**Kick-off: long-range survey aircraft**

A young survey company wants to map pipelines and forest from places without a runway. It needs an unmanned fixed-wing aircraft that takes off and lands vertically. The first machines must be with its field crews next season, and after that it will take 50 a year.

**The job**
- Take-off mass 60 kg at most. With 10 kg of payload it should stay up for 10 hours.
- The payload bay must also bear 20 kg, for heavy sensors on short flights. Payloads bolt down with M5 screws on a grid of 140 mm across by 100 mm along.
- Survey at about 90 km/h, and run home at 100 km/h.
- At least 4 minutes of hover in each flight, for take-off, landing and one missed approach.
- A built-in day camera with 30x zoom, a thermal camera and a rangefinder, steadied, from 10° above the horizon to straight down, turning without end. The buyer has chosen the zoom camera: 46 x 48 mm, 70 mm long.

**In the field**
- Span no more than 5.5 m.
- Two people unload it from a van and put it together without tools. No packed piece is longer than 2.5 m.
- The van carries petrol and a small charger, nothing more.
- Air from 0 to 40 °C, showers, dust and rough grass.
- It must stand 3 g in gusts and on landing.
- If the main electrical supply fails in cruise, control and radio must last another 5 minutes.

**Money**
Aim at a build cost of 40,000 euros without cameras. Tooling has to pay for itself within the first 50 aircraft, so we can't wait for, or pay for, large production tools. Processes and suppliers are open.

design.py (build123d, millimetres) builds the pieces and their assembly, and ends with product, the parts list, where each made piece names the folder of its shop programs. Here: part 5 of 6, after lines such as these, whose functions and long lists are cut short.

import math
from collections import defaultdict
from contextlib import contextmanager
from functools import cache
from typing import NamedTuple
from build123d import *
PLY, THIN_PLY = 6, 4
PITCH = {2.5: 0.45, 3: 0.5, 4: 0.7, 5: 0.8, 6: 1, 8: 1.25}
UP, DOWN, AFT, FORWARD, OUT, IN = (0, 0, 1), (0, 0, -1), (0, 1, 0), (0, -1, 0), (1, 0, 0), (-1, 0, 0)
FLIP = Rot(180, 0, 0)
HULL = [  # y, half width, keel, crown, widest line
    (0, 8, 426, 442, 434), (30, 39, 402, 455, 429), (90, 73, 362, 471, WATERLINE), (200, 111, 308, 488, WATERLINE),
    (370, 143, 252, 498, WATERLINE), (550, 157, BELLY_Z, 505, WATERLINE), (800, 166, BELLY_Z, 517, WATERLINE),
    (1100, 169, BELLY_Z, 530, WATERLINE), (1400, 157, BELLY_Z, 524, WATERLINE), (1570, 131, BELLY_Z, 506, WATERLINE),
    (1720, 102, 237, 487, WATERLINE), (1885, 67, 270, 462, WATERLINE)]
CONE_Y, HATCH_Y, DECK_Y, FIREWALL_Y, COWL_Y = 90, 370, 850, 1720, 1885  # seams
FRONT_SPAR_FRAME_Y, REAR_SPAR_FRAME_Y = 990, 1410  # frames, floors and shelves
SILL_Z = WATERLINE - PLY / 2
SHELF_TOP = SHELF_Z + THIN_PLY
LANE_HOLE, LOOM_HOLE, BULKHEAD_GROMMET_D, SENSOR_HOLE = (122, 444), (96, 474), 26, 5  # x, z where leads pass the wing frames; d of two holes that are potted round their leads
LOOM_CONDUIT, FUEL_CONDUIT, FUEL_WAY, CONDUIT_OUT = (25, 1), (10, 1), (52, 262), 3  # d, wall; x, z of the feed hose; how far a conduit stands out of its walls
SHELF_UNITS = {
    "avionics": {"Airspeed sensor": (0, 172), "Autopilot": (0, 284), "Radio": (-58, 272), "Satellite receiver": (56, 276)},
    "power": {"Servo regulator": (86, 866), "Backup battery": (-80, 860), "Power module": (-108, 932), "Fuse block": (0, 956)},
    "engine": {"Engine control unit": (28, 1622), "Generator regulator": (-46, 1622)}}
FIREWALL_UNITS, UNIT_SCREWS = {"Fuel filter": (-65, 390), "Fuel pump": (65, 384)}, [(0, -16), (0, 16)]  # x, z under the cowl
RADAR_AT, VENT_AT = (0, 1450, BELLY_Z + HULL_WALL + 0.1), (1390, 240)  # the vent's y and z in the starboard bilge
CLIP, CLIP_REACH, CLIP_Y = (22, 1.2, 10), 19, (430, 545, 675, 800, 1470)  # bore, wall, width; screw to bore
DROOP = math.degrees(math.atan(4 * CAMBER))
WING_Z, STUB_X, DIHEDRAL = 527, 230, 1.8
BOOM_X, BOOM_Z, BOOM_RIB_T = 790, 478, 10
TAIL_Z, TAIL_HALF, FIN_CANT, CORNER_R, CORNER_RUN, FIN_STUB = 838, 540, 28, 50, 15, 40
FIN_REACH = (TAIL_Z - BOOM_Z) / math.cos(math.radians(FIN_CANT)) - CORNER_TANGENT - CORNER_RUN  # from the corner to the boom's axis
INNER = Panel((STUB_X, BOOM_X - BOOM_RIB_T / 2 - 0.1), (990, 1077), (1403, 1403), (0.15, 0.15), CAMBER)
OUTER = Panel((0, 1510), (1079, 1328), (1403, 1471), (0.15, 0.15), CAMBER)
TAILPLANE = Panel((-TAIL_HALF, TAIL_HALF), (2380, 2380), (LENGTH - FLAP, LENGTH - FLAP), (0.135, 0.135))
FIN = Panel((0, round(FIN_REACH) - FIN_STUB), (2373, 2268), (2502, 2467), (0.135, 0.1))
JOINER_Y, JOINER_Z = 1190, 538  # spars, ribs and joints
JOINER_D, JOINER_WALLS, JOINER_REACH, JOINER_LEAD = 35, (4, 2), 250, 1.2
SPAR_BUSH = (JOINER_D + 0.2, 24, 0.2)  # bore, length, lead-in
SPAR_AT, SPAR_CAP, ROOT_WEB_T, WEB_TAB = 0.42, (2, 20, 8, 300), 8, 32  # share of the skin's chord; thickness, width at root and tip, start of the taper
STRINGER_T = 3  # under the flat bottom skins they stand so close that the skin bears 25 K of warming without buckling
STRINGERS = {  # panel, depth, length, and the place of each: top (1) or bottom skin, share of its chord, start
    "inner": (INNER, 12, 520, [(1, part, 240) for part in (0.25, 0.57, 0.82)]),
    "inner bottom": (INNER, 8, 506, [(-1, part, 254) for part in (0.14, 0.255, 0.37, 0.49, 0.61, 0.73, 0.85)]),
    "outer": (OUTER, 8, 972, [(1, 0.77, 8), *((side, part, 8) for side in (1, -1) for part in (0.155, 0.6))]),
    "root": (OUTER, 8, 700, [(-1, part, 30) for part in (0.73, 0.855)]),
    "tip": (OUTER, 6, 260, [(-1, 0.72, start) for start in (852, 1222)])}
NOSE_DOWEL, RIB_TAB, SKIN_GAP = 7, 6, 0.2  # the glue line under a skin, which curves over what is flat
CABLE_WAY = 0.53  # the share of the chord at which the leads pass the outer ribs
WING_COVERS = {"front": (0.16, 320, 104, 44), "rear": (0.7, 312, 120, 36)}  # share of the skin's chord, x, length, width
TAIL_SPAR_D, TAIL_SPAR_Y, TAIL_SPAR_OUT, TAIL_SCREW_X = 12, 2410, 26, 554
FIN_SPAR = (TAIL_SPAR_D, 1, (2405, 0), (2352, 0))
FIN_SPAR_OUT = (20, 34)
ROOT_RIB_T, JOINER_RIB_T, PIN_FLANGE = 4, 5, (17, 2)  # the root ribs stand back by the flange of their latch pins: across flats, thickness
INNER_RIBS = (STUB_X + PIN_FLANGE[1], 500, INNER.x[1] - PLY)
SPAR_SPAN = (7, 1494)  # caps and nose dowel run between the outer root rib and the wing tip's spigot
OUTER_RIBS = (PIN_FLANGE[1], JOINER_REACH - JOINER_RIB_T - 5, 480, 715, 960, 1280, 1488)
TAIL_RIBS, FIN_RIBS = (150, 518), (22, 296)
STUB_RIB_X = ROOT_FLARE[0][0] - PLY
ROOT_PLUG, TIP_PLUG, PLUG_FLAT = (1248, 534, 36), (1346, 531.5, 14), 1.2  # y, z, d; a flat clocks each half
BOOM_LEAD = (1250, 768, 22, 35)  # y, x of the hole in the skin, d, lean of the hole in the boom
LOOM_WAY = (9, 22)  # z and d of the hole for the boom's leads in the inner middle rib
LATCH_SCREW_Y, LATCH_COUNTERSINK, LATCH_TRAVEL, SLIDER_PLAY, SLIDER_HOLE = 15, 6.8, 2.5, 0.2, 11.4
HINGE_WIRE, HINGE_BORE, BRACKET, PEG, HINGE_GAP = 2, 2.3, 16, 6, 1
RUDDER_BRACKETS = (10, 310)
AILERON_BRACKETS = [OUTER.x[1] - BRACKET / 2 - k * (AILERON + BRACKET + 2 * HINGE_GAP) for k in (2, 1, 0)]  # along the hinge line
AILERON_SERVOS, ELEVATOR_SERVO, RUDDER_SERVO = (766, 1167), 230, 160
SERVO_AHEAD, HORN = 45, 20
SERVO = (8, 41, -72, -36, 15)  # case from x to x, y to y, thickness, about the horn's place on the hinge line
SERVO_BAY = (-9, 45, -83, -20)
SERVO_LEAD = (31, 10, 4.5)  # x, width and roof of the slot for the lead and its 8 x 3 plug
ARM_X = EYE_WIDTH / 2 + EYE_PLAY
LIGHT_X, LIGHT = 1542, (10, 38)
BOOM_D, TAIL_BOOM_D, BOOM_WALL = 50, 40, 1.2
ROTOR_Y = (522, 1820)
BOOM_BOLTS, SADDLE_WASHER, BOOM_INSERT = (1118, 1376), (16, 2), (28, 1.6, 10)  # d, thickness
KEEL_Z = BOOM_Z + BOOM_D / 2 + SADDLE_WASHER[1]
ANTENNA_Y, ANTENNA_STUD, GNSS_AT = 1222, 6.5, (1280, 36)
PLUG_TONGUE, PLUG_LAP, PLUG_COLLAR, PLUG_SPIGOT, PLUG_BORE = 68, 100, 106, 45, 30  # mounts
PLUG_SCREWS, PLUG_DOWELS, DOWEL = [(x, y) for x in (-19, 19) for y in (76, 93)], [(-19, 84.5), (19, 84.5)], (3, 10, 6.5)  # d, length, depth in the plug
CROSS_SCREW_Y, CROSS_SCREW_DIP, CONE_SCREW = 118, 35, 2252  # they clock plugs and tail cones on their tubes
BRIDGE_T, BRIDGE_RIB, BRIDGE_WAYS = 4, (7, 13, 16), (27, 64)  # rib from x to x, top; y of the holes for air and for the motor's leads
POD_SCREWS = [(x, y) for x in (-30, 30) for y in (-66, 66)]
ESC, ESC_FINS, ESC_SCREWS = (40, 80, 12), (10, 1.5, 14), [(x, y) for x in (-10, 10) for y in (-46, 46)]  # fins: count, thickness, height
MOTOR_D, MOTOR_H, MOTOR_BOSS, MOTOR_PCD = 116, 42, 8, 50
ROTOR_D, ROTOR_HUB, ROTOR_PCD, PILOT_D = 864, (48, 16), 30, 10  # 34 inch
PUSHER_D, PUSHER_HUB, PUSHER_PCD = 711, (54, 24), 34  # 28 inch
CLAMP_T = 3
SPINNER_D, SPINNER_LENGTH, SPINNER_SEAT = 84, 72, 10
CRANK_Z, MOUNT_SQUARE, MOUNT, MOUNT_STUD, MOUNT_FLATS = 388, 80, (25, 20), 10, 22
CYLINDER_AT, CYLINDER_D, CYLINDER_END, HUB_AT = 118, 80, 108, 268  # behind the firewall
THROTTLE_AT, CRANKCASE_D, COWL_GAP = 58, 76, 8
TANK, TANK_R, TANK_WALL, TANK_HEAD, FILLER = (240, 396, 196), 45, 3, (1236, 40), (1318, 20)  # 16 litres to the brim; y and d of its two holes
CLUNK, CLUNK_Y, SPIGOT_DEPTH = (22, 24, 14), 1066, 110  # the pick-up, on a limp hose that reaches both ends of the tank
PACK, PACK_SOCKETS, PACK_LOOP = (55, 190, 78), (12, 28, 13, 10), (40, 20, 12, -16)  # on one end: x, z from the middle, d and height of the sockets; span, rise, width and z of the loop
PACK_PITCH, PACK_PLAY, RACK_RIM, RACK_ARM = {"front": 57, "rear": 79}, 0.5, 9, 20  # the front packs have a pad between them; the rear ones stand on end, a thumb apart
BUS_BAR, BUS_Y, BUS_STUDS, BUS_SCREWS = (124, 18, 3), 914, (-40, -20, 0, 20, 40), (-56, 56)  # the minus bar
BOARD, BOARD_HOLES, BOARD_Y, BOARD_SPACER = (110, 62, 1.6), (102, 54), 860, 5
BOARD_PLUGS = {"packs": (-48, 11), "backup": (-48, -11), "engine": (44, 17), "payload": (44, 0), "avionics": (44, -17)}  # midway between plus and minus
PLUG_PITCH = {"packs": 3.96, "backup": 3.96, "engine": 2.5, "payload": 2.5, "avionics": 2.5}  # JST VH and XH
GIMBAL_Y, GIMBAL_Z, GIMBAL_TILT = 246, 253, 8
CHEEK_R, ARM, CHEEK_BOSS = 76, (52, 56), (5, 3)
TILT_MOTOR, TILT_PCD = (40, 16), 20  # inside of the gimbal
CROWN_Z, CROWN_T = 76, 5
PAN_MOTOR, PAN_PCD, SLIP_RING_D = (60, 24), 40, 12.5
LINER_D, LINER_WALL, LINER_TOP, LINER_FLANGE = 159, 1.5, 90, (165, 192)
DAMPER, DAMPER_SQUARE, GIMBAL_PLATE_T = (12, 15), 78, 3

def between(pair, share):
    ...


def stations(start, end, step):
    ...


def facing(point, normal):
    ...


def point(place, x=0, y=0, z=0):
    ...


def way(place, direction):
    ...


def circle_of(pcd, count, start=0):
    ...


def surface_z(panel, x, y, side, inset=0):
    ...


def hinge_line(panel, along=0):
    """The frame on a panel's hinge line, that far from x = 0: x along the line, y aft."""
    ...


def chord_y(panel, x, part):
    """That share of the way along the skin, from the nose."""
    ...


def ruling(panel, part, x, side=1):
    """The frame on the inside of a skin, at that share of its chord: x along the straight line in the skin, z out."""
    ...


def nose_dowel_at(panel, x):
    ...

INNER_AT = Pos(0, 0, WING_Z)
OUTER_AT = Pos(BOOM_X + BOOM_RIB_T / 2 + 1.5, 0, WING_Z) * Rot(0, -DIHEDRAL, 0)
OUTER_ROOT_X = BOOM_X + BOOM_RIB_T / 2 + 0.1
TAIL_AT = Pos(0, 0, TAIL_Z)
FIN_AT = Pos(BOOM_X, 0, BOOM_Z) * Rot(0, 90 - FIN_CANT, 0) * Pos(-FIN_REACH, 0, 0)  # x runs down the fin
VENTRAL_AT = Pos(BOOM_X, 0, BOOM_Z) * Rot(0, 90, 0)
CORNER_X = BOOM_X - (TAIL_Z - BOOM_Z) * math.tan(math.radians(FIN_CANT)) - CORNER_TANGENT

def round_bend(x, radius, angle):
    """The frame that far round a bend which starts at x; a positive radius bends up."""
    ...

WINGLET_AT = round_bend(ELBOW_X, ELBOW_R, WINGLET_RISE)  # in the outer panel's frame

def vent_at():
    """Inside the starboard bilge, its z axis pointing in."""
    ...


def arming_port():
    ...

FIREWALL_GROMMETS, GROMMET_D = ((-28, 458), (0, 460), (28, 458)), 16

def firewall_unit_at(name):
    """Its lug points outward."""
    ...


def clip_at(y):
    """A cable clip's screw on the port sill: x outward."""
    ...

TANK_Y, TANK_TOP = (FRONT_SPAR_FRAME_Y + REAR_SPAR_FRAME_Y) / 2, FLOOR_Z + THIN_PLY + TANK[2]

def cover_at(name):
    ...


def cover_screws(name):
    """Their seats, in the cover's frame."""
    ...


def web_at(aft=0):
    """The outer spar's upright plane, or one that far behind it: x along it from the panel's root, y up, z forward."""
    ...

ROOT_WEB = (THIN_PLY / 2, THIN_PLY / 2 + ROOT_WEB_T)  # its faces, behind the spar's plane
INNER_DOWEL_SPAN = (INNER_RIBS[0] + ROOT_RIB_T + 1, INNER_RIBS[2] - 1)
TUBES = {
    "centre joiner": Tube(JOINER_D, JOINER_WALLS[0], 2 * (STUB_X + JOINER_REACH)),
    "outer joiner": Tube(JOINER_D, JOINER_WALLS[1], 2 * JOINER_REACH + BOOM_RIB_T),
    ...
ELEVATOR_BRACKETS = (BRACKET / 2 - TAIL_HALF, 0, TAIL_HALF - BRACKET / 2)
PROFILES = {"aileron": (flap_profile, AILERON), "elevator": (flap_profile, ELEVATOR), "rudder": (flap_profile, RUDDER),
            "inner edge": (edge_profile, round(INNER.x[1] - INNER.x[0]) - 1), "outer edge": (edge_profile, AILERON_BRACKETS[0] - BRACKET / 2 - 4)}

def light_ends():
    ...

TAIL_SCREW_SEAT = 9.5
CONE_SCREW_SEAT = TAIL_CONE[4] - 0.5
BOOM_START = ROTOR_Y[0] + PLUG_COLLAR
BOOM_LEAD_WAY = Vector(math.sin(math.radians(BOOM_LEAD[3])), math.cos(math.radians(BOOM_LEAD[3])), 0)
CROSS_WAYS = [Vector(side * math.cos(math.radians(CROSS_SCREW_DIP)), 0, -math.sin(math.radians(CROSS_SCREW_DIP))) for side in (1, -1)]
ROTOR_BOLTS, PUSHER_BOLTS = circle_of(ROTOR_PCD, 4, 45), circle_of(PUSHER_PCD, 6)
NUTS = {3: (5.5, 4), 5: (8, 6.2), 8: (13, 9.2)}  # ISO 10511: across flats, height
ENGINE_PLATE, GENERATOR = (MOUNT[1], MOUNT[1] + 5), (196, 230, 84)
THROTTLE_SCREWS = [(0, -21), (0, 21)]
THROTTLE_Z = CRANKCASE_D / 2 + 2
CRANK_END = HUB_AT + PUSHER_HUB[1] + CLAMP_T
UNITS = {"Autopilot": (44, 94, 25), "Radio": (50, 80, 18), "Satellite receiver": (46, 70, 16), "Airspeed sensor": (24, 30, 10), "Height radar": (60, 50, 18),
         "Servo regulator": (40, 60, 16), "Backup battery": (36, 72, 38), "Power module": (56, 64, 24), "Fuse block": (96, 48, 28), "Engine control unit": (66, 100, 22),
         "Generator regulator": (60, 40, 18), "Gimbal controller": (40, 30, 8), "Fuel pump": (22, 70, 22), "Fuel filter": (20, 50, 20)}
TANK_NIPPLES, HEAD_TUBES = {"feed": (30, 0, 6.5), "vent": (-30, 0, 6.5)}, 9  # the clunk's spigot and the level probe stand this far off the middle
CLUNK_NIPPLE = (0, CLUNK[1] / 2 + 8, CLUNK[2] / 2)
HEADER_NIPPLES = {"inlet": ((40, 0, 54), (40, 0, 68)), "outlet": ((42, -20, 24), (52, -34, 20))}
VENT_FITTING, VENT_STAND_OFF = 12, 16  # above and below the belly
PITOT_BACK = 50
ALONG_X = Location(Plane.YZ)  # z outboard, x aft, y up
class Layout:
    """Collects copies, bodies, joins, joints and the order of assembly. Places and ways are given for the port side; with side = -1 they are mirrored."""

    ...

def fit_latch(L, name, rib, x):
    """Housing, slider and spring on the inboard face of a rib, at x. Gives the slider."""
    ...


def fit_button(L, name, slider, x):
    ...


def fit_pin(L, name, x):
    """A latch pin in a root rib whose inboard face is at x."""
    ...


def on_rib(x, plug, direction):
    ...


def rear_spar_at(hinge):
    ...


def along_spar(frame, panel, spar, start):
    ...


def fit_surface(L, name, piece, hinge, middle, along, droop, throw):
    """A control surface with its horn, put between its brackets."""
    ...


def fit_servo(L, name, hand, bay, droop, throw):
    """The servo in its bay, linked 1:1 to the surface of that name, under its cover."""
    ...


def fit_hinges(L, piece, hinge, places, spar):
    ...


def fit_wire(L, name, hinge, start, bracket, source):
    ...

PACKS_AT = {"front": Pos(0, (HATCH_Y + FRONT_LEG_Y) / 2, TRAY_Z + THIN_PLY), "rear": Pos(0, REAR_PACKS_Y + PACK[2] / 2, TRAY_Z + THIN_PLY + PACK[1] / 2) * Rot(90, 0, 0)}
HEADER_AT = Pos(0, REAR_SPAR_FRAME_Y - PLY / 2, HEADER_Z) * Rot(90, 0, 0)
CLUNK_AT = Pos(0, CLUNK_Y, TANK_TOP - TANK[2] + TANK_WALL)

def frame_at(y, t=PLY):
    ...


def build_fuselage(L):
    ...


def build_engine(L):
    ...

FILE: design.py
def fit_stiffeners(L, name, frame, panel, span, ribs):
    """Stringers and nose dowel, in the notches of the ribs. Gives the stringers of the top (1) and the bottom skin, and the dowel."""
    stringers = {1: [], -1: []}
    for kind, (own, depth, length, places) in STRINGERS.items():
        for side, part, start in places if own is panel else ():
            at = frame * ruling(panel, part, start, side)
            stringers[side].append(L.put(f"{kind.capitalize()} stringer", at * Pos(0, STRINGER_T / 2, -SKIN_GAP - depth) * Rot(90, 0, 0), way(at, UP), 20, own="z", mid=STRINGER_T / 2,
                                         glue=[rib for x, rib in ribs.items() if start < x < start + length]))
    a, b = (point(frame, *nose_dowel_at(panel, x)) for x in span)
    return stringers, L.put(f"{name.capitalize()} nose dowel", facing(a, b - a), FORWARD, 20, glue=[rib for x, rib in ribs.items() if x != OUTER_RIBS[1]])


def build_inner_panel(L, hand, root_slider):
    name, latch = f"{hand} inner", f"{hand.lower()} boom latch"
    with L.group(name + " panel", OUT, JOINER_REACH + 20, aside={root_slider: [0, 0, -LATCH_TRAVEL]}):
        start, length, bush = Pos(STUB_X + 0.5, JOINER_Y, JOINER_Z) * ALONG_X, TUBES["inner spar"].length, SPAR_BUSH[1]
        spar = L.put("Inner spar", start)
        for deep in (JOINER_REACH - bush - 4, 0):
            for z, end in ((deep, IN), (length - bush - deep, OUT)):
                L.put("Spar bush", start * Pos(0, 0, z), end, deep + bush + 5, glue=[spar])
        rib_at = lambda k: INNER_AT * Pos(INNER_RIBS[k], 0, 0) * ALONG_X
        ribs = [L.put("Inner root rib", rib_at(0), IN, 20, own="z", mid=ROOT_RIB_T / 2, glue=[spar]),
                L.put("Inner middle rib", rib_at(1), OUT, 310, own="z", mid=THIN_PLY / 2, glue=[spar]),
                L.put(f"{hand} inner end rib", rib_at(2), OUT, 30, glue=[spar])]
        fit_pin(L, "Root pin", INNER_RIBS[0])
        L.put("Root plug", on_rib(STUB_X, ROOT_PLUG, IN), OUT, 30, glue=[ribs[0]])
        slider = fit_latch(L, latch, ribs[2], INNER_RIBS[2])
        L.put("Tip socket", on_rib(INNER.x[1], TIP_PLUG, OUT), IN, 30, glue=[ribs[2]])
        prop = L.put("Inner spar web", INNER_AT * frame_at(JOINER_Y, THIN_PLY), UP, 20, own="z", mid=THIN_PLY / 2, glue=[spar, *ribs])
        stringers, dowel = fit_stiffeners(L, "inner", INNER_AT, INNER, INNER_DOWEL_SPAN, {INNER_RIBS[1]: ribs[1]})
        hinge = INNER_AT * hinge_line(INNER)
        web = L.put("Inner rear spar", rear_spar_at(hinge), AFT, 20, own="z", mid=THIN_PLY / 2, glue=ribs)
        bottom = L.put(f"{name} bottom skin", INNER_AT, DOWN, 50, glue=[*ribs, web, dowel, *stringers[-1]])
        with L.group(name + " top skin", UP, 60):
            top = L.put(f"{name} top skin", INNER_AT, glue=[*ribs, web, bottom, prop, dowel, *stringers[1]])
            for cover in WING_COVERS:
                at = INNER_AT * cover_at(cover)
                L.put(f"{cover.capitalize()} cover frame", at, way(at, DOWN), 15, glue=[top])
        for cover in WING_COVERS:
            at = INNER_AT * cover_at(cover)
            L.put(f"{cover.capitalize()} wing cover", at, UP, 15)
            L.fasten("TAPPING 2.2x6.5", [at * seat for seat in cover_screws(cover)])
        L.put("Inner trailing edge", hinge * Pos(sum(INNER.x) / 2, 0, 0) * ALONG_X, AFT, 20, own="z", glue=[web])
        L.put("Boom rib", INNER_AT * Pos(BOOM_X - BOOM_RIB_T / 2, 0, 0) * ALONG_X, OUT, 20, own="z", mid=BOOM_RIB_T / 2, glue=[ribs[2], spar])
    fit_button(L, f"{hand.lower()} root latch", root_slider, STUB_RIB_X)
    return slider


def build_outer_panel(L, hand, boom_slider):
    name, down, hinge = f"{hand} outer", way(OUTER_AT, DOWN), OUTER_AT * hinge_line(OUTER)
    with L.group(name + " panel", OUT, JOINER_REACH + 30, aside={boom_slider: [0, 0, -LATCH_TRAVEL]}):
        outward, root_x = way(OUTER_AT * web_at(), OUT), OUTER_ROOT_X + OUTER_RIBS[0]
        rib_at = lambda x: OUTER_AT * Pos(x, 0, 0) * ALONG_X
        ribs = [L.put("Joiner rib", rib_at(OUTER_RIBS[1]), own="z", mid=JOINER_RIB_T / 2)]
        spar = L.put("Outer spar", OUTER_AT * web_at(THIN_PLY / 2), outward, 20, own="z", mid=THIN_PLY / 2, glue=ribs)
        root_web = L.put("Root web", OUTER_AT * web_at(ROOT_WEB[1]), -outward, 20, own="z", mid=ROOT_WEB_T / 2, glue=[*ribs, spar])
        root = L.put("Outer root rib", Pos(root_x, 0, WING_Z) * ALONG_X, -outward, 20, own="z", mid=ROOT_RIB_T / 2, glue=[root_web])
        for x, piece in zip(OUTER_RIBS[2:], ("Outer rib A", "Outer rib B", "Outer rib C", "Outer rib D", "Tip rib")):
            ribs.append(L.put(piece, rib_at(x), -down, 50, own="z", mid=THIN_PLY / 2, glue=[spar]))
        lines = [OUTER_AT * ruling(OUTER, SPAR_AT, SPAR_SPAN[0], side) for side in (1, -1)]
        caps = [L.put("Spar cap", at * Pos(0, 0, -SKIN_GAP - SPAR_CAP[0]), way(at, UP), 15, own="y", glue=[spar, root_web, *ribs]) for at in lines]
        L.put("Outer joiner", Pos(BOOM_X - TUBES["outer joiner"].length / 2, JOINER_Y, JOINER_Z) * ALONG_X, IN, JOINER_REACH + 20, glue=[root, ribs[0]])
        fit_pin(L, "Boom pin", root_x)
        L.put("Tip plug", on_rib(OUTER_ROOT_X, TIP_PLUG, IN), OUT, 40, glue=[root])
        stringers, dowel = fit_stiffeners(L, "outer", OUTER_AT, OUTER, SPAR_SPAN, dict(zip(OUTER_RIBS[1:], ribs)))
        ribs.append(root)
        web = L.put("Outer rear spar", rear_spar_at(hinge), AFT, 20, own="z", mid=THIN_PLY / 2, glue=ribs)
        for along in AILERON_SERVOS:
            L.put(f"{hand} servo frame", hinge * Pos(along, 0, 0), down, 30, glue=[web])
        bottom = L.put(f"{name} bottom skin", OUTER_AT, down, 50, glue=[*ribs, web, caps[1], dowel, *stringers[-1]])
        L.put("Outer trailing edge", hinge * Pos(AILERON_BRACKETS[0] - BRACKET / 2 - 0.5 - PROFILES["outer edge"][1] / 2, 0, 0) * ALONG_X, way(hinge, AFT), 20, own="z", glue=[web])
        brackets = fit_hinges(L, "Wing hinge", hinge, AILERON_BRACKETS, web)
        ailerons = [f"{hand.lower()} {which} aileron" for which in ("inner", "outer")]
        for k, aileron in enumerate(ailerons):
            fit_surface(L, aileron, "Aileron", hinge, sum(AILERON_BRACKETS[k:k + 2]) / 2, AILERON_SERVOS[k], DROOP, 20)
        fit_wire(L, "Aileron wire", hinge, AILERON_BRACKETS[0] - BRACKET / 2 + 1, brackets[-1], OUT)
        tip = L.put(f"{hand} wing tip", OUTER_AT, -down, 40, glue=[bottom])
        L.put(f"{name} top skin", OUTER_AT, -down, 60, glue=[*ribs, web, bottom, tip, caps[0], dowel, *stringers[1]])
        for aileron, along in zip(ailerons, AILERON_SERVOS):
            fit_servo(L, aileron, hand, hinge * Pos(along, 0, 0), DROOP, 20)
        L.put("Winglet", OUTER_AT * WINGLET_AT, way(OUTER_AT * WINGLET_AT, OUT), 30, own="z", glue=[tip])
        a, b = (point(OUTER_AT, *p) for p in light_ends())
        L.put(f"{hand} light", facing((a + b) / 2, b - a), (b - a).cross(Vector(UP)), 20, glue=[tip])
    fit_button(L, f"{hand.lower()} boom latch", boom_slider, INNER_RIBS[2])


def fit_plug(L, name, at, boom, d):
    plug = L.put(name, at, way(at, FORWARD), 60, glue=[boom])
    L.fasten("TAPPING 2.9x6.5", [at * facing(out * d / 2 + Vector(0, CROSS_SCREW_Y, 0), out) for out in CROSS_WAYS])
    L.fasten("ISO2338 3x10", [at * Pos(x, y, -DOWEL[2]) for x, y in PLUG_DOWELS], press=[plug])


def fit_lift_unit(L, name, at, plugs, pod):
    """Bridge, motor, controller and pod, on the plugs at that station."""
    with L.group(name + " unit", UP, 90):
        L.put("Motor bridge", at)
        motor = [L.copy("Lift stator", at), L.copy("Lift bell", at, body=name)]
        L.step(motor, DOWN, 10)
        L.fasten("ISO4762 M4x12", [at * Pos(x, y, BRIDGE_T) for x, y in circle_of(MOTOR_PCD, 4, 45)])
        L.put("Motor controller", at * Pos(0, 0, BRIDGE_RIB[2]), UP, 10)
        L.fasten("ISO4762 M3x8", [at * Pos(x, y, BRIDGE_RIB[2] + 2.5) for x, y in ESC_SCREWS])
    L.fasten("ISO4762 M4x12", [at * Pos(x, side * y, BRIDGE_T) for x, y in PLUG_SCREWS for side in plugs])
    L.put(f"{pod} pod bottom", at, DOWN, 80)
    L.put(f"{pod} pod top", at, UP, 50)
    L.fasten("TAPPING 2.9x16", [at * Pos(x, y, BRIDGE_T + 2) for x, y in POD_SCREWS], 55)
    L.joint(name, at.position, UP)
    L.drive(name, motor, 7, 10, 25200)


def build_fin(L, hand):
    """From the tail cone up to the corner; gives the tail cone."""
    name, inward, hinge = f"{hand.lower()} rudder", way(FIN_AT, DOWN), FIN_AT * hinge_line(FIN)
    cone = L.put(f"{hand} tail cone", Pos(BOOM_X, 0, BOOM_Z))
    L.put("Ventral fin", VENTRAL_AT, DOWN, 30, own="z", glue=[cone])
    at, downward = along_spar(FIN_AT, FIN, FIN_SPAR, -FIN_SPAR_OUT[0])
    spar = L.put("Fin spar", at, -downward, 70, glue=[cone])
    ribs = [L.put(piece, FIN_AT * Pos(x, 0, 0) * ALONG_X, -downward, x + 50, own="z", mid=THIN_PLY / 2, glue=[spar]) for piece, x in zip(("Lower fin rib", "Upper fin rib"), FIN_RIBS[::-1])]
    web = L.put("Fin rear spar", rear_spar_at(hinge), AFT, 60, own="z", mid=THIN_PLY / 2, glue=ribs)
    L.put(f"{hand} servo frame", hinge * Pos(RUDDER_SERVO, 0, 0), inward, 30, glue=[web])
    brackets = fit_hinges(L, "Tail hinge", hinge, RUDDER_BRACKETS, web)
    fit_surface(L, name, "Rudder", hinge, sum(RUDDER_BRACKETS) / 2, RUDDER_SERVO, 0, 25)
    fit_wire(L, "Rudder wire", hinge, RUDDER_BRACKETS[0] - BRACKET / 2 + 1, brackets[0], IN)
    corner = L.put(f"{hand} tail corner", TAIL_AT, -downward, 50, glue=[spar])
    inner = L.put(f"{hand} fin inner skin", FIN_AT, inward, 30, glue=[*ribs, web, cone, corner])
    L.put(f"{hand} fin outer skin", FIN_AT, -inward, 30, glue=[*ribs, web, cone, corner, inner])
    fit_servo(L, name, hand, hinge * Pos(RUDDER_SERVO, 0, 0), 0, 25)
    return cone

def build_boom(L, hand):
    axis = Pos(BOOM_X, 0, BOOM_Z)
    front, rear = (axis * Pos(0, y, 0) for y in ROTOR_Y)
    lying = Location(Plane((0, 0, 0), IN, AFT))
    boom = L.put(f"{hand} boom", axis * Pos(0, BOOM_START, 0) * lying)
    for y, end, travel in ((BOOM_BOLTS[0], FORWARD, BOOM_BOLTS[0] - BOOM_START), (BOOM_BOLTS[1], AFT, ROTOR_Y[1] - BOOM_BOLTS[1])):
        L.put("Boom insert", axis * Pos(0, y, 0) * lying, end, travel + BOOM_INSERT[0], glue=[boom])
    fit_plug(L, "Boom plug", front, boom, BOOM_D)
    fit_plug(L, "Boom plug", rear * Rot(0, 0, 180), boom, BOOM_D)
    for turn in (Pos(), FLIP):
        seats = [axis * Pos(0, y, 0) * turn * Pos(0, 0, KEEL_Z - BOOM_Z) for y in BOOM_BOLTS]
        L.step([L.copy("Saddle washer", at, glue=[boom]) for at in seats], way(turn, UP), 15)
    L.put("Saddle", axis, UP, 30, glue=[boom])
    bush = axis * Pos(0, BOOM_LEAD[0], 0) * Rot(0, -BOOM_LEAD[3], 0) * Pos(0, 0, BOOM_D / 2 - 5)
    L.put("Lead bush", bush, way(bush, UP), 40, glue=[boom])
    L.put("Rod antenna", axis * Pos(0, ANTENNA_Y, -BOOM_D / 2) * FLIP, DOWN, 20, glue=[boom])
    fit_lift_unit(L, f"{hand.lower()} front rotor", front, (1,), "Front")
    with L.group(f"{hand} tail", AFT, 60):
        cone = build_fin(L, hand)
        tube_ = L.put("Tail boom", rear * Pos(0, PLUG_COLLAR, 0) * lying, FORWARD, 110, glue=[cone])
        L.fasten("TAPPING 2.9x6.5", [axis * Pos(0, CONE_SCREW, CONE_SCREW_SEAT)])
        fit_plug(L, "Tail boom plug", rear, tube_, TAIL_BOOM_D)
    fit_lift_unit(L, f"{hand.lower()} rear rotor", rear, (1, -1), "Rear")


def build_tailplane(L):
    hinge = TAIL_AT * hinge_line(TAILPLANE)
    spar = L.put("Tail spar", TAIL_AT * Pos(-TAIL_HALF - TAIL_SPAR_OUT, TAIL_SPAR_Y, 0) * ALONG_X)
    ribs = [L.put("Tailplane rib", TAIL_AT * Pos(x, 0, 0) * ALONG_X, OUT, TAIL_HALF + 50 - x, own="z", mid=THIN_PLY / 2, glue=[spar]) for _ in L.sides() for x in TAIL_RIBS]
    web = L.put("Tailplane rear spar", rear_spar_at(hinge), AFT, 20, glue=ribs)
    for hand in L.sides():
        L.put(f"{hand} servo frame", hinge * Pos(ELEVATOR_SERVO, 0, 0), DOWN, 30, glue=[web])
    bottom = L.put("Tailplane bottom skin", TAIL_AT, DOWN, 30, glue=[*ribs, web])
    L.put("Tailplane top skin", TAIL_AT, UP, 30, glue=[*ribs, web, bottom])
    brackets = fit_hinges(L, "Tail hinge", hinge, ELEVATOR_BRACKETS, web)
    for hand in L.sides():
        fit_surface(L, f"{hand.lower()} elevator", "Elevator", hinge, ELEVATOR_BRACKETS[-1] / 2, ELEVATOR_SERVO, 0, 25)
    fit_wire(L, "Elevator wire", hinge, 1 - TAIL_HALF, brackets[-1], OUT)
    for hand in L.sides():
        fit_servo(L, f"{hand.lower()} elevator", hand, hinge * Pos(ELEVATOR_SERVO, 0, 0), 0, 25)


def fit_propeller(L, name, piece, clamp, at, hub, bolts, screw):
    L.put(piece, at, way(at, DOWN), 40, body=name)
    L.put(clamp, at * Pos(0, 0, -hub[1] - CLAMP_T), way(at, DOWN), 15, body=name)
    L.fasten(screw, [at * Pos(x, y, -hub[1] - CLAMP_T) * FLIP for x, y in bolts], body=name)


def build():
    L = Layout()
    root_sliders = build_fuselage(L)
    build_engine(L)
    boom_sliders = {hand: build_inner_panel(L, hand, root_sliders[hand]) for hand in L.sides()}
    with L.group("booms and tail", DOWN, 450):
        with L.group("tailplane"):
            build_tailplane(L)
        for hand in L.sides():
            with L.group(f"{hand} boom", OUT, 50):
                build_boom(L, hand)
            L.put("Tail thumb screw", TAIL_AT * Pos(TAIL_SCREW_X, TAIL_SPAR_Y, TAIL_SCREW_SEAT), UP, 25)
    for hand in L.sides():
        L.fasten("ISO7380 M6x70", [Pos(BOOM_X, y, 2 * BOOM_Z - KEEL_Z) * FLIP for y in BOOM_BOLTS])
        build_outer_panel(L, hand, boom_sliders[hand])
        L.put("Satellite antenna", INNER_AT * Pos(BOOM_X, *GNSS_AT), UP, 15)
        for station, y, turn in (("front", ROTOR_Y[0], -L.side), ("rear", ROTOR_Y[1], L.side)):
            at = Pos(BOOM_X, y, BOOM_Z - MOTOR_H - MOTOR_BOSS) * Rot(0, 0, 90)
            fit_propeller(L, f"{hand.lower()} {station} rotor", "Right hand rotor" if turn > 0 else "Left hand rotor", "Rotor clamp", at, ROTOR_HUB, ROTOR_BOLTS, "ISO4762 M4x25")
    fit_propeller(L, "pusher", "Pusher", "Pusher clamp", Location(Plane((0, FIREWALL_Y + HUB_AT, CRANK_Z), OUT, FORWARD)), PUSHER_HUB, PUSHER_BOLTS, "ISO4762 M5x35")
    spinner = facing((0, FIREWALL_Y + CRANK_END, CRANK_Z), AFT)
    L.put("Spinner", spinner, AFT, 20, body="pusher")
    L.fasten("ISO4762 M5x20", [spinner * Pos(0, 0, SPINNER_SEAT)], SPINNER_LENGTH + 15, body="pusher")
    lay_cables(L)
    return L


# ======================================================================== Cables and hoses
# Lugs, plugs, hose clips and ties aren't drawn, nor the in-line plugs at each boom, tail corner, servo and motor controller

def unit_at(name):
    shelf = next(shelf for shelf, units in SHELF_UNITS.items() if name in units)
    return Pos(*SHELF_UNITS[shelf][name], SILL_Z if shelf == "engine" else SHELF_TOP)


def socket(name, k=0, end=1):
    """Socket k (-1, 0, 1) in the rear (1) or front end of a unit on a shelf, and the point to which a lead runs straight out of it."""
    width, length, height = UNITS[name]
    return [point(unit_at(name), k * width / 3.5, end * (length / 2 + out), height / 2) for out in (-3, 1)]


def terminal(name, x, y, rise=4):
    """The same, on a unit's top."""
    return [point(unit_at(name), x, y, UNITS[name][2] + out) for out in (0, rise)]


def board_plug(name, pole=0):
    """pole: 1 for plus, -1 for minus, 0 between them."""
    x, y = BOARD_PLUGS[name]
    at = Vector(x, BOARD_Y + y + pole * PLUG_PITCH[name] / 2, SHELF_TOP + BOARD_SPACER + BOARD[2])
    return [at, at + Vector(0, 0, 16)]


def bus_lug(k, d, side):
    """The upright lug for a lead of that size, on one side of stud k of the minus bar."""
    at = Vector(BUS_STUDS[k], BUS_Y, SHELF_TOP + BUS_BAR[2]) + Vector(side) * (NUTS[5][0] + d) / 2
    return [at, at + Vector(0, 0, 4)]


def beside(path, across, above):
    """One lead of a loom: a path alongside another."""
    path = [Vector(p) for p in path]
    ways = [(b - a).normalized() for a, b in zip(path[:1] + path, path[1:] + path[-1:])]
    rights = [w.cross(Vector(UP)).normalized() for w in ways]
    return [p + right * across + right.cross(w) * above for p, w, right in zip(path, ways, rights)]


def handed_points(L, points):
    """Points that stay where they are, whichever side is being laid."""
    return [L.xyz(p) for p in points]


def mid_wing(frame, panel, x, y, above=0):
    return point(frame, x, y, (surface_z(panel, x, y, 1) + surface_z(panel, x, y, -1)) / 2 + above)


def into_servo(bay, side):
    """Along the front of a servo frame from one side, and in through its slot."""
    x, front = SERVO_LEAD[0], SERVO_BAY[2]
    return [point(bay, x + side * 20, front - 2.6), point(bay, x + side * 3, front - 1.6), point(bay, x, front + 4), point(bay, x, SERVO[2])]


PLUG_BACK = PLY + 14
PACK_LEAD, MAIN_LEAD, MOTOR_LEAD = 8, 11, 6  # silicone cable of 16, 35 and 8 mm2
HOSE = 6  # 4 in the bore
QUAD = MOTOR_LEAD / 2 + 0.1  # four motor leads lie in a square, and thin leads between them


def lane(side, start, end, outward=0, above=0):
    """One lead along the port (1) or starboard sill, through the clips and the conduit from y = start to y = end."""
    conduit = [Vector(LANE_HOLE[0], y, LANE_HOLE[1]) for y in (FRONT_SPAR_FRAME_Y, FRONT_SPAR_FRAME_Y + 30, REAR_SPAR_FRAME_Y - 30, REAR_SPAR_FRAME_Y)]
    stops = [point(clip_at(y), -CLIP_REACH, 0, CLIP[0] / 2 + CLIP[1]) for y in CLIP_Y] + conduit
    stops = sorted((p for p in stops if min(start, end) < p.Y < max(start, end)), key=lambda p: abs(p.Y - start))
    return [Vector(side * (p.X + outward), p.Y, p.Z + above) for p in stops]


def pack_pole(station, pack, pole):
    x, z, _, height = PACK_SOCKETS
    return [point(PACKS_AT[station], pack * PACK_PITCH[station] / 2 + pole * x, PACK[1] / 2 + height + out, PACK[2] / 2 + z) for out in (0, 4)]


def lay_packs(L):
    """Along the starboard sill, so that both pairs lift out and the payload bay stays open."""
    L.cable(PACK_LEAD, "black", *pack_pole("front", -1, -1), (-38, 605, 346), (-24, 612, 324), (0, 612, 315), (24, 612, 324), (38, 605, 346), *pack_pole("front", 1, 1)[::-1])
    L.cable(PACK_LEAD, "red", *pack_pole("front", -1, 1), (-25, 610, 362), (-56, 624, 382), (-106, 630, 415), (-128, 652, 430), *lane(-1, 600, DECK_Y, 4.1, -4.4), (-132, 852, 434),
            *socket("Power module", -1, -1)[::-1])
    L.cable(PACK_LEAD, "black", *pack_pole("front", 1, -1), (8, 612, 359), (-22, 633, 371), (-62, 640, 389), (-102, 642, 415), (-119, 658, 429), *lane(-1, 600, DECK_Y, -4.1, -4.4),
            (-122, 846, 440), (-113, 882, 455), (-94, 903, 461), (-68, 906, 459), *bus_lug(0, PACK_LEAD, FORWARD)[::-1])
    L.cable(PACK_LEAD, "black", *pack_pole("rear", 1, -1), (19.5, 1446, 508.5), (0, 1446, 516.5), (-19.5, 1446, 508.5), *pack_pole("rear", -1, 1)[::-1])
    L.cable(PACK_LEAD, "red", *pack_pole("rear", 1, 1), (44, 1451, 508), (16, 1467, 517), (-40, 1473, 510), (-84, 1470, 486), (-106, 1456, 453), (-120, 1434, 440), *lane(-1, 1420, 980, 2.5, -5.5),
            socket("Power module", -1)[0])
    L.cable(PACK_LEAD, "black", *pack_pole("rear", -1, -1), (-58, 1447, 506), (-75, 1449, 512), (-92, 1449, 503), (-101, 1447, 483), (-106, 1443, 461), (-115, 1428, 448), *lane(-1, 1420, 980, -4, 1.5),
            (-112, 966, 456), (-92, 940, 461), (-68, 926, 459), *bus_lug(0, PACK_LEAD, AFT)[::-1])
    L.cable(MAIN_LEAD, "red", point(unit_at("Power module"), UNITS["Power module"][0] / 2, 20, 13), point(unit_at("Fuse block"), -UNITS["Fuse block"][0] / 2, -4, 13))


def lay_supply(L):
    key = point(arming_port(), 0, 0, -22)
    pole = lambda x, y: [Vector(-key.X + x, key.Y + y, key.Z - down) for down in (0, 4)]
    L.cable(2.5, "red", *terminal("Power module", 20, -8, 20), (-72, 902, 482), (-54, 882, 474), *board_plug("packs", 1)[::-1])
    L.cable(2.5, "black", *bus_lug(2, 2.5, FORWARD), (-10, 900, 456), (-30, 876, 466), (-44, 869, 462), *board_plug("packs", -1)[::-1])
    L.cable(2.5, "red", *terminal("Power module", 20, 0, 24), (-66, 912, 488), (0, 898, 470), (60, 888, 464), *terminal("Servo regulator", -10, 20)[::-1])
    L.cable(2.5, "black", *bus_lug(4, 2.5, FORWARD), (48, 904, 454), (68, 894, 461), *terminal("Servo regulator", -4, 24)[::-1])
    L.cable(2.5, "red", *terminal("Backup battery", 6, 4), (-62, 868, 478), (-50, 870, 481), *pole(-6, 0)[::-1])
    L.cable(2.5, "red", *pole(-3, -5), (-44, 858, 472), *board_plug("backup", 1)[::-1])
    L.cable(2.5, "black", *terminal("Backup battery", 6, -16), (-62, 845, 478), (-50, 846, 466), *board_plug("backup", -1)[::-1])
    L.cable(2.5, "red", *pole(3, -5), (-20, 866, 479), (50, 868, 472), (72, 868, 463), *terminal("Servo regulator", -10, 2)[::-1])
    L.cable(2.5, "black", *terminal("Backup battery", 6, -24), (-58, 838, 483), (0, 850, 478), (60, 858, 472), (78, 860, 462), *terminal("Servo regulator", -4, -6)[::-1])
    L.pair(2.4, *pole(-3, 5), (-52, 888, 480), (-84, 912, 474), *terminal("Power module", 8, -14, 12)[::-1])
    L.pair(2.4, *pole(3, 5), (-42, 894, 484), (-96, 944, 470), (-120, 972, 458), *lane(-1, 980, 1500, 0, 8.6), (-104, 1520, 440), (-50, 1548, 433), (2, 1556, 429), *socket("Engine control unit", -1, -1)[::-1])
    L.cable(3, "red", *socket("Generator regulator", -1, -1), (-76, 1566, 430), (-112, 1516, 436), *lane(-1, 1500, 980, 7, 1), (-129, 974, 453), (-126, 956, 464), *terminal("Power module", -16, 10)[::-1])
    L.cable(3, "black", *socket("Generator regulator", 0, -1), (-68, 1564, 432), (-108, 1516, 440), *lane(-1, 1500, 980, 4.5, 5), (-121, 968, 462), (-96, 942, 475), (-50, 918, 466), (-14, 920, 460), *bus_lug(2, 3, AFT)[::-1])
    L.pair(4, *board_plug("engine"), (54, 884, 464), (96, 920, 455), (118, 960, 446), *lane(1, 980, 1500, -3, -5), (104, 1516, 430), (66, 1546, 428), *socket("Engine control unit", 1, -1)[::-1], across=AFT)
    L.pair(4, *board_plug("payload"), (56, 858, 462), (100, 850, 452), (126, 826, 438), *lane(1, DECK_Y, 400, 3, -6), (100, 370, 433), (60, 352, 434), (-30, 348, 434), (-54, 334, 436), *socket("Radio")[::-1], across=AFT)
    L.pair(4, *board_plug("avionics"), (56, 840, 461), (98, 836, 451), (122, 820, 436), *lane(1, DECK_Y, 400, -3, -6), (94, 372, 434), (50, 360, 439), (8, 350, 440), *socket("Autopilot")[::-1], across=AFT)


def lay_sensors(L):
    pilot = [socket("Autopilot", k) for k in (-1, 0, 1)]
    L.pair(2.5, *socket("Satellite receiver", -1, -1), (36, 222, 437), (20, 219, 439), *socket("Autopilot", 1, -1)[::-1])
    L.cable(2.5, "grey", *socket("Radio", 1, -1), (-36, 214, 437), (-20, 216, 439), *socket("Autopilot", -1, -1)[::-1])
    L.pair(2, *socket("Airspeed sensor"), *socket("Autopilot", 0, -1)[::-1])
    for side in (1, -1):  # total and static pressure
        L.cable(3, "white", (1.5 * side, PITOT_BACK, HULL[0][4]), (2 * side, 100, HULL[0][4]), *socket("Airspeed sensor", side, -1)[::-1])
    L.cable(3, "grey", *pilot[0], (-26, 354, 440), (-88, 366, 438), *lane(-1, 400, DECK_Y, -6, 2.5), (-122, 850, 449), (-120, 884, 463), (-116, 906, 466), *terminal("Power module", -6, -16)[::-1])
    L.cable(2.5, "grey", *pilot[2], (26, 352, 443), (94, 366, 438), *lane(1, 400, DECK_Y, -6, -1), (127, 900, 438), *lane(1, 980, 1500, -7, 0), (100, 1512, 434), (44, 1548, 430), *socket("Engine control unit", 0, -1)[::-1])
    radar = Vector(RADAR_AT) + Vector(0, UNITS["Height radar"][1] / 2 - 3, UNITS["Height radar"][2] / 2)
    L.pair(2.5, *pilot[2], (28, 349, 446), (100, 366, 437), *lane(1, 400, DECK_Y, 7, -2), (136, 900, 436), *lane(1, 980, 1500, 3, -6), (111, 1488, 425), (106, 1494, 400), (96, 1498, 300), (70, 1498, 276), (44, 1498, 272), (14, 1497, 248),
           radar + Vector(2, 14, 1), radar)


def lay_gimbal(L):
    centre = Pos(0, GIMBAL_Y, GIMBAL_Z)
    top = point(centre, 0, 0, LINER_TOP + DAMPER[1] + GIMBAL_PLATE_T + 2)
    pan = lambda *points: [("pan", point(centre, *p)) for p in points]
    tilt = lambda *points: [("tilt", point(centre * Rot(GIMBAL_TILT, 0, 0), *p)) for p in points]
    L.cable(4, "black", *socket("Radio", -1), (-66, 346, 432), (-56, 356, 412), (-30, 320, 392), top + Vector(-6, 12, 20), top + Vector(-2, 0, 0))
    L.pair(2.2, top + Vector(2, 0, 0), top + Vector(2, 8, 12), top + Vector(0, 36, 10), top + Vector(0, 42, -6), top + Vector(0, PAN_MOTOR[0] / 2 - 0.5, -11))
    under, out = CROWN_Z + 0.6, ARM[1] + 1.5
    for side in (1, -1):
        down = [(2 * side, 0, CROWN_Z + 1), (9 * side, 0, under), ((ARM[0] - 4) * side, 0, under), (out * side, 0, CROWN_Z - 3), (out * side, -8 * side, 60), (out * side, -10 * side, 44)]
        if side > 0:
            L.pair(2.2, *pan(*down, (out + 1, -9, 30), (out + 3, -6, TILT_MOTOR[0] / 2 - 1.4)))
        else:
            L.pair(2.2, *pan(*down, (-60, 14, 22), (-61, 11, 11), (-60.5, 3, 3), (-52, 0, 0)), *tilt((-42, 0, 0), (-35, 8, -3), (-34, 23, -6), (-29, 30, -8), (-20, 28, -10)))
    for side, end in ((1, (23, 8, -16)), (1, (30, 8, 10)), (-1, (-30, 8, 10))):
        L.pair(2, *tilt((20 * side, 28, -12), (30 * side, 30, -9), (34 * side, 23, -6), (33 * side, 13, between((-6, end[2]), 0.3)), end))


def lay_engine(L):
    at, control = Pos(0, FIREWALL_Y, CRANK_Z), [socket("Engine control unit", k) for k in (-1, 0, 1)]
    through = lambda k, x=0, z=0: [(FIREWALL_GROMMETS[k][0] + x, FIREWALL_Y + y, FIREWALL_GROMMETS[k][1] + z) for y in (-8, 4)]
    intake = at * Pos(0, THROTTLE_AT, THROTTLE_Z)
    L.cable(4, "black", *control[1], (28, 1694, 444), *through(2, 0, -2.5), (29, 1744, 451), point(intake, 30, -12, 20))
    L.cable(3, "black", *control[0], (16, 1694, 446), *through(2, -3.2, 1), (22, 1742, 451), (19, 1754, 440), point(at, 20, 42, 32))
    L.pair(3, *control[2], (40, 1694, 446), *through(2, 3, 1.5), (42, 1742, 454), (58, 1752, 434), (65, 1753, 414), point(firewall_unit_at("Fuel pump"), 0, -19, UNITS["Fuel pump"][2]))
    L.cable(4, "black", *socket("Generator regulator", 1), (-28, 1684, 444), *through(0), (-26, 1790, 452), (-20, 1850, 432), (-15, 1884, 426), (-11, 1902, 418), point(at, -10, GENERATOR[0] - 3, 22))
    L.cable(3, "grey", *socket("Generator regulator", 0), (-42, 1664, 432), (-12, 1690, 455), *through(1), (-6, 1746, 460), (-20, 1790, 457), (-15, 1850, 435), (-9, 1884, 429), (-5, 1902, 421),
            point(at, -4, GENERATOR[0] - 3, 24))  # the Hall sensors, by which the pusher is parked
    L.cable(2.5, "grey", *terminal("Engine control unit", -24, 0), (-6, 1622, 448), (-18, 1622, 446), *terminal("Generator regulator", 18, 0)[::-1])


def lay_fuel(L):
    """Outside the tank the hoses run down its rounded corners, where it can't reach them."""
    head, intake = Pos(0, TANK_HEAD[0], TANK_TOP), Pos(0, FIREWALL_Y + THROTTLE_AT, CRANK_Z + THROTTLE_Z)
    stub = lambda at, root, tip: [point(at, *tip), point(at, *(Vector(tip) + (Vector(tip) - Vector(root)).normalized() * 4))]
    from_head = {name: stub(head, (0, 0, tip[2]), tip) for name, tip in TANK_NIPPLES.items()}
    header = {name: stub(HEADER_AT, *ends) for name, ends in HEADER_NIPPLES.items()}
    nipple = lambda name, end: [Vector(FIREWALL_UNITS[name][0], FIREWALL_Y + UNITS[name][2] / 2, FIREWALL_UNITS[name][1] + end * (UNITS[name][1] / 2 + 10 + out)) for out in (0, 4)]
    conduit = [(FUEL_WAY[0], y, FUEL_WAY[1]) for y in (REAR_SPAR_FRAME_Y, REAR_SPAR_FRAME_Y + 15, FIREWALL_Y - 18, FIREWALL_Y - 3)]
    L.cable(HOSE, "yellow", *stub(CLUNK_AT, (0, 0, CLUNK_NIPPLE[2]), CLUNK_NIPPLE), (-2, 1140, 266), (-6, 1196, 281), (-9, 1228, 311), *stub(head, (-HEAD_TUBES, 0, 0), (-HEAD_TUBES, 0, -SPIGOT_DEPTH))[::-1])
    L.cable(HOSE, "yellow", *from_head["feed"], (46, 1244, 458), (52, 1268, 466), (43, 1312, 485), *header["inlet"][::-1])
    L.cable(HOSE, "yellow", *header["outlet"], (68, 1391, 443), (96, 1394, 424), (110, 1391, 390), (112, 1391, 304), (101, 1387, 271), (77, 1383, 259), (57, 1390, 260), *conduit,
            (53, 1737, 269), (57, 1744, 288), (63, 1735, 316), *nipple("Fuel pump", -1)[::-1])
    L.cable(HOSE, "yellow", *nipple("Fuel pump", 1), (59, 1732, 443), (42, 1733, 448), (22, 1733, 438), (4, 1732, 396), (-12, 1731, 350), (-28, 1730, 328), (-47, 1730, 324), (-62, 1730, 337),
            *nipple("Fuel filter", -1)[::-1])
    L.cable(HOSE, "yellow", *nipple("Fuel filter", 1), (-66, 1745, 451), (-58, 1769, 447), point(intake, -28, 0, 8), point(intake, -24, 0, 8))
    L.cable(HOSE, "yellow", *from_head["vent"], (-48, 1244, 456), (-58, 1278, 455.5), (-66, 1346, 455.5), (-80, 1371, 451), (-98, 1386, 435), (-108, 1392, 400), (-109, 1394, 340), (-100, 1398, 304), (-86, 1396, 273),
            *stub(vent_at(), (0, 0, 0), (0, 0, VENT_FITTING))[::-1])  # the tank breathes overboard
    L.cable(2, "grey", point(head, 16, 16, 3), point(head, 22, 22, 7), (60, 1310, 455), (84, 1362, 462), *[(LOOM_HOLE[0], REAR_SPAR_FRAME_Y + y, LOOM_HOLE[1]) for y in (-14, -4, 4, 14)],
            *lane(1, 1420, 1500, -4, 6), (100, 1518, 440), (40, 1552, 434), *socket("Engine control unit", 0, -1)[::-1])


def lay_to_root(L):
    """From the shelves, through the bulkhead and up over the tank's shoulder, to the socket in the wing stub."""
    y, z, _ = ROOT_PLUG
    loom = [(LOOM_HOLE[0], FRONT_SPAR_FRAME_Y, LOOM_HOLE[1]), (97, 1030, 476), (100, 1150, 490), (114, 1215, 506), (150, y - 4, z - 6), (185, y, z), (STUB_RIB_X + PLY - PLUG_BACK, y, z)]
    L.cable(MOTOR_LEAD, "red", *terminal("Fuse block", 36, -14), (46, 943, 472), (72, 948, 473), (94, 966, 471), *beside(loom, QUAD, -QUAD))
    L.cable(MOTOR_LEAD, "red", *terminal("Fuse block", 12, 0), (22, 956, 472), (56, 957, 473), (84, 966, 471), *beside(loom, -QUAD, -QUAD))
    L.cable(MOTOR_LEAD, "black", *bus_lug(3, MOTOR_LEAD, FORWARD), (24, 908, 464), (44, 916, 480), (76, 936, 481), (96, 964, 478), *beside(loom, QUAD, QUAD))
    L.cable(MOTOR_LEAD, "black", *bus_lug(3, MOTOR_LEAD, AFT), (22, 922, 464), (38, 930, 481), (66, 945, 482), (88, 967, 478), *beside(loom, -QUAD, QUAD))
    regulator = handed_points(L, socket("Servo regulator", L.side > 0))
    across = [(98, 935, 448)] if L.side > 0 else [(-78, 918, 440), (-56, 927, 448), (0, 928, 452), (56, 936, 466), (84, 958, 465)]
    L.cable(3, "orange", *regulator, *across, (96, 974, 465), *beside(loom, 0, -7.6))
    for d, colour, name, clip, offset in ((4, "grey", "Autopilot", (4, 4), (8, 0)), (2, "black", "Radio", (0, 6), (1.1, 7.6)), (2, "black", "Satellite receiver", (-2.5, 6), (-1.1, 7.6))):
        start, (out, up) = handed_points(L, socket(name, L.side)), clip
        L.cable(d, colour, *start, (between((start[1][0], 100), 0.25), 348 + out, 444 + up), (90 + out, HATCH_Y, 436 + up), *lane(1, 400, DECK_Y, out, up),
                (126 + out, DECK_Y, 446 + up), (116 + out, 915, 466 + up), (102 + out, 965, 472 + up), *beside(loom, *offset))


def lay_boom(L):
    """From the plug in the inner panel's root, down into the boom, and along it."""
    y, z, _ = ROOT_PLUG
    axis, lean = Pos(BOOM_X, 0, BOOM_Z), Vector(-BOOM_LEAD_WAY.X, 0, BOOM_LEAD_WAY.Y)
    mouth = point(axis, 0, BOOM_LEAD[0])
    loom = [(STUB_X + PLUG_BACK, y, z), (INNER_RIBS[1], BOOM_LEAD[0], WING_Z + LOOM_WAY[0]), (700, BOOM_LEAD[0], z), mouth + lean * 62 + Vector(-4, 0, -2), mouth + lean * 40, mouth + lean * 24]
    for k, station, bolt in ((1, ROTOR_Y[0], BOOM_BOLTS[0]), (-1, ROTOR_Y[1], BOOM_BOLTS[1])):  # k: the side from which the leads reach the motor
        here = lambda *points: [point(axis, x, station + k * along, up) for x, along, up in points]
        run = lambda x, up: [point(axis, x + 8, BOOM_LEAD[0] - 11 * k, up + 6), point(axis, x + 7, BOOM_LEAD[0] - 36 * k, up), point(axis, x, bolt + 30 * k, up), point(axis, x, bolt - 30 * k, up)]
        for side, colour in ((1, "black"), (-1, "red")):
            L.cable(MOTOR_LEAD, colour, *beside(loom, QUAD * k, QUAD * side), *run(-10.5, QUAD * side),
                    *here((QUAD * side, 170, 6), (QUAD * side, 104, 7.2), (QUAD * side, 84, 9), (4 * side, 62, 20), (4 * side, ESC[1] / 2, 23)))
        L.cable(2.5, "grey", *beside(loom, 7.4 * k, 0), *run(-10.5, 9), *here((0, 170, 12), (0, 104, 12.5), (0, 84, 14), (0, 62, 25), (0, ESC[1] / 2, 26.5)))
        for x, start in ((-4.6, 13), (0, 9.5), (4.6, 13)):  # the motor's own leads, in half a turn through the bridge
            turn = [(x * share, start - BRIDGE_WAYS[1] - 14.5 * math.sin(a), 9.5 + 14.5 * math.cos(a)) for share, a in zip((1, 0.9, 0.65, 0.5, 0.9), stations(0, math.pi, math.pi / 4))]
            L.cable(4.5, "black", *here((x, -ESC[1] / 2, 24), *turn, (x, -MOTOR_PCD / 2 - 7, -5)))
    fin, tail = FIN_AT * hinge_line(FIN, RUDDER_SERVO), TAIL_AT * hinge_line(TAILPLANE, ELEVATOR_SERVO)
    corner = [point(TAIL_AT * round_bend(CORNER_X, -CORNER_R, angle), 0, 2436) for angle in (90 - FIN_CANT, 45 - FIN_CANT / 2, 0)]
    onward = [point(FIN_AT, 200, 2389), point(FIN_AT, 145, 2395), point(FIN_AT, FIN_RIBS[0] + 22, 2435), *corner, point(TAIL_AT, TAIL_RIBS[1] - 10, 2436), point(TAIL_AT, 340, 2422), *into_servo(tail, 1)]
    for side, end in ((1, into_servo(fin, 1)), (-1, onward)):
        past = [(-2, -170, 11), (-2.5, -104, 11), (-3, -88, 16), (-13, -64, 25), (-24, -36, 22), (-24, 36, 22), (-13, 64, 25), (-2, 88, 14), (0, 104, 9), (0, 200, 0)]
        L.pair(2.4, *beside(loom, 1.3 * side, 7), *run(-16, 1.3 * side), *[point(axis, x, ROTOR_Y[1] + along, up + 1.2 * side) for x, along, up in past],
                point(axis, 2, 2350, 1.2 * side - 7), point(axis, 1, 2380, 1.2 * side - 4), *[point(FIN_AT, x, along, 1.2 * side) for x, along in ((FIN_REACH - 14, 2391), (FIN_RIBS[1] - 10, 2392))], *end)
    L.cable(2, "black", *beside(loom, 1.1, -7.6), mouth + Vector(-6, -12, 0), point(axis, 0, ANTENNA_Y + 2, -10), point(axis, 0, ANTENNA_Y, 7 - BOOM_D / 2))
    L.cable(2, "black", *beside(loom, -1.1, -7.6), mouth + Vector(-6, 12, 2), point(axis, -1, GNSS_AT[0] - 4, 8), point(axis, 0, GNSS_AT[0], 22), point(INNER_AT, BOOM_X, GNSS_AT[0], 0), point(INNER_AT, BOOM_X, GNSS_AT[0], GNSS_AT[1] - 8))


def lay_wing(L):
    """Behind the spar, to the aileron servos and the position light."""
    L.cable(4, "grey", (STUB_X + PLUG_BACK, ROOT_PLUG[0] + 9, ROOT_PLUG[1]), (300, 1272, 534), *[mid_wing(INNER_AT, INNER, INNER_RIBS[1] + x, 1360) for x in (-30, 30)],
            *[(INNER.x[1] - PLUG_BACK - x, *TIP_PLUG[:2]) for x in (30, 0)])
    wing = lambda above, part, *places: [mid_wing(OUTER_AT, OUTER, x, chord_y(OUTER, x, part), above) for x in places]
    bays = [OUTER_AT * hinge_line(OUTER, along) for along in AILERON_SERVOS]
    start = lambda above: [(OUTER_ROOT_X + PLUG_BACK, TIP_PLUG[0], TIP_PLUG[1] + above), *wing(above, CABLE_WAY, *OUTER_RIBS[1:4])]
    L.pair(2.4, *start(-2.5), *into_servo(bays[0], -1))
    L.pair(2.4, *start(0), *wing(0, CABLE_WAY, OUTER_RIBS[4]), *into_servo(bays[1], -1))
    a, b = light_ends()
    L.pair(1.6, *start(2.5), *wing(2.5, CABLE_WAY, OUTER_RIBS[4]), *wing(2.5, 0.5, 1155, 1210), *wing(0, CABLE_WAY, *OUTER_RIBS[5:]), *wing(0, 0.5, 1522),
            *[point(OUTER_AT, *((a + b) / 2 + Vector(0, y, 0))) for y in (40, 18, LIGHT[0] / 2)])


def lay_cables(L):
    for lay in (lay_packs, lay_supply, lay_sensors, lay_gimbal, lay_engine, lay_fuel):
        lay(L)
    for _ in L.sides():
        for lay in (lay_to_root, lay_boom, lay_wing):
            lay(L)


# ======================================================================== Parts lists

def listed(material, finish, *names):
    return {name: {"folder": name.lower().replace(" ", "_"), "material": material, "finish": finish} for name in names}


def handed(*names):
    return [f"{hand} {name}" for name in names for hand in ("Port", "Starboard")]


GREY, DARK = "#d9dadd paint", "#3a3632 paint"
MADE = {
    **listed("PC", GREY, "Belly", "Chin", "Nose hatch", "Bay hatch", "Tailplane top skin", "Tailplane bottom skin", "Aileron", "Elevator", "Rudder", "Inner trailing edge", "Outer trailing edge",
             *handed("deck", "inner top skin", "inner bottom skin", "outer top skin", "outer bottom skin", "fin outer skin", "fin inner skin")),
    **listed("PA12", GREY, "Nose cone", "Engine hatch", "Gimbal liner", "Winglet", "Ventral fin", "Saddle", "Wing hinge", "Tail hinge", "Horn",
             "Front pod top", "Front pod bottom", "Rear pod top", "Rear pod bottom", "Yoke", "Motor cheek", "Axle cheek", "Ball front", "Ball back",
             "Nose lid", "Power lid", "Tank lid", "Battery lid", "Front wing cover", "Rear wing cover", *handed("wing tip", "tail corner", "tail cone", "servo cover")),
    **listed("PA12", DARK, "Spinner"),
    **listed("PA12", "light grey plastic", "Hatch block", "Rear hatch block", "Hatch peg", "Nose ledge", "Power ledge", "Tank ledge", "Battery ledge", "Front cover frame", "Rear cover frame",
             "Latch button", *handed("hatch lug", "servo frame")),
    **listed("PA6", "white plastic", "Loom conduit"),
    **listed("plywood", "plywood", "Nose frame", "Front leg frame", "Hatch hoop", "Front wing frame", "Rear wing frame", "Rear leg frame", "Battery tray", "Rear battery tray", "Payload shelf", "Tank floor", "Payload bearer", "Tank bearer", "Sill",
             "Tank chock", "Pack seat", "Pack rack", "Avionics shelf", "Power shelf", "Centre rib", "Inner middle rib", "Inner spar web", "Outer spar", "Root web",
             "Outer rib A", "Outer rib B", "Outer rib C", "Outer rib D", "Tip rib",
             "Tailplane rib", "Upper fin rib", "Lower fin rib", "Inner rear spar", "Outer rear spar", "Tailplane rear spar", "Fin rear spar", *handed("stub rib", "inner end rib")),
    **listed("spruce", "spruce", "Inner nose dowel", "Outer nose dowel", *(f"{name.capitalize()} stringer" for name in STRINGERS)),
    **listed("aluminium 7075-T6", "aluminium", "Centre joiner", "Outer joiner", "Inner spar", "Spar cap", "Inner root rib", "Outer root rib", "Joiner rib", "Tail spar", "Fin spar", "Motor bridge", "Leg block",
             "Front keel", "Rear keel"),
    **listed("aluminium 7075-T6", DARK, "Leg", "Rear leg"),
    **listed("aluminium 7075-T6", GREY, *handed("boom")),
    **listed("aluminium 3003-H14", GREY, "Upper cowl", "Lower cowl"),
    **listed("aluminium 5052-H32", "aluminium", "Engine shelf", "Engine strut", "Cowl lug", "Cowl link", "Front bulkhead", "Rear bulkhead"),
    **listed("aluminium 6061-T6", GREY, "Tail boom", "Boom rib"),
    **listed("aluminium 6061-T6", "aluminium", "Firewall", "Fuel conduit", "Latch housing", "Spar bush", "Boom insert", "Boom plug", "Tail boom plug", "Gimbal plate", "Camera plate", "Rotor clamp", "Pusher clamp"),
    **listed("stainless steel 304", "stainless steel", "Root pin", "Boom pin", "Latch slider", "Latch spring", "Aileron wire", "Elevator wire", "Rudder wire"),
    **listed("HDPE", "white plastic", "Tank"),
    **listed("rubber EPDM", "black rubber", "Foot", "Rear foot"),
    **listed("copper", "copper", "Bus bar"),
    **listed("FR4", "green plastic", "Supply board"),
}

def thread(d, start, end, male=False):
    return {"male": male, "d": d, "pitch": PITCH[d], "from": list(start), "to": list(end)}


def tapped(d, places, z, depth):
    return [thread(d, (x, y, z), (x, y, z + depth)) for x, y in places]


def bought(name, finish, material, grams, threads=(), **more):
    return {"bought": name, "finish": finish, "material": material, "grams": grams, **({"threads": list(threads)} if threads else {}), **more}


LIFT_MOTOR = "brushless outrunner motor 116 x 42, 110 rpm/V, 44 V 5500 W, with bearings and Hall sensor"
ENGINE = "two-stroke injected petrol twin engine 100 cc 6 kW, with silencers, ignition and 500 W starter-generator with Hall sensors"
SERVO_UNIT = "sealed digital servo 36 x 15 x 33, 8 V, 3 N m, steel gears 300:1, magnetic sensor, with arm"
THROTTLE = "servo throttle body 22 mm with injector, 8 V"
PAN_UNIT, TILT_UNIT = (f"gimbal torque motor {d} x {h}, 12 V, hollow shaft, with bearings and magnetic encoder" for d, h in (PAN_MOTOR, TILT_MOTOR))
SLIP_RING = "capsule slip ring 12.5 mm, 12 ways 2 A"
ROOT_CONTACTS = "36 mm, floating keyed insert: 4 x 150 A, 2 x 15 A, 2 coaxial 50 ohm and 12 signal contacts"
BLACK, METAL, CARBON = "black plastic", "aluminium", "#4a4036 plastic"
BOUGHT = {
    "Lift stator": bought(LIFT_MOTOR, "copper", "steel", 560, tapped(4, circle_of(MOTOR_PCD, 4, 45), 0, -9)),
    "Lift bell": bought(LIFT_MOTOR, "black paint", METAL, 400, tapped(4, ROTOR_BOLTS, -MOTOR_H - MOTOR_BOSS, 9)),
    "Motor controller": bought("brushless motor controller 60 V 120 A, sealed, with heat sink and propeller parking", "black paint", METAL, 180),
    "Right hand rotor": bought("carbon propeller 34 x 11.5, anticlockwise", CARBON, "carbon fibre", 190),
    "Left hand rotor": bought("carbon propeller 34 x 11.5, clockwise", CARBON, "carbon fibre", 190),
    "Pusher": bought("carbon pusher propeller 28 x 12", BLACK, "carbon fibre", 240),
    "Engine": bought(ENGINE, METAL, METAL, 2500, tapped(4, [(x, THROTTLE_AT + y) for x, y in THROTTLE_SCREWS], THROTTLE_Z, -9)),
    "Crankshaft": bought(ENGINE, "blackened steel", "steel", 950, [thread(5, (0, CRANK_END, 0), (0, CRANK_END - 12, 0)), *(thread(5, (x, HUB_AT, z), (x, HUB_AT - 11, z)) for x, z in PUSHER_BOLTS)]),
    "Throttle body": bought(THROTTLE, "black paint", METAL, 110),
    "Throttle butterfly": bought(THROTTLE, "brass", "brass", 8),
    "Engine mount": bought("rubber mount 25 x 20 with hexagon plate, M6 stud and socket", "black rubber", "rubber NR", 25,
                           [thread(6, (0, 0, 0), (0, 0, 8)), thread(6, (0, 0, MOUNT[1]), (0, 0, MOUNT[1] + MOUNT_STUD), True)]),
    "Servo": bought(SERVO_UNIT, "black paint", METAL, 40),
    "Servo arm": bought(SERVO_UNIT, METAL, METAL, 5, [thread(2.5, (ARM_X, 0, -HORN), (ARM_X + 3.5, 0, -HORN))]),
    "Pushrod": bought("pushrod M3 with two ball links, 45 between centres", "stainless steel", "stainless steel", 5),
    "Link pin": bought("hardened shoulder screw 3 x 4.4, M2.5", "blackened steel", "steel", 1, [thread(2.5, (0, 0, 0), (0, 0, -3), True)]),
    "Thumb screw": bought("low knurled thumb screw M4 x 8", "stainless steel", "stainless steel", 3, [thread(4, (0, 0, 0), (0, 0, -8), True)]),
    "Tail thumb screw": bought("knurled thumb screw M4 x 16", "stainless steel", "stainless steel", 6, [thread(4, (0, 0, 0), (0, 0, -16), True)]),
    "Pan stator": bought(PAN_UNIT, "black paint", METAL, 80, tapped(3, circle_of(PAN_PCD, 4, 45), PAN_MOTOR[1], -6)),
    "Pan rotor": bought(PAN_UNIT, "black paint", METAL, 60, tapped(3, circle_of(PAN_PCD, 4, 45), 0, 6)),
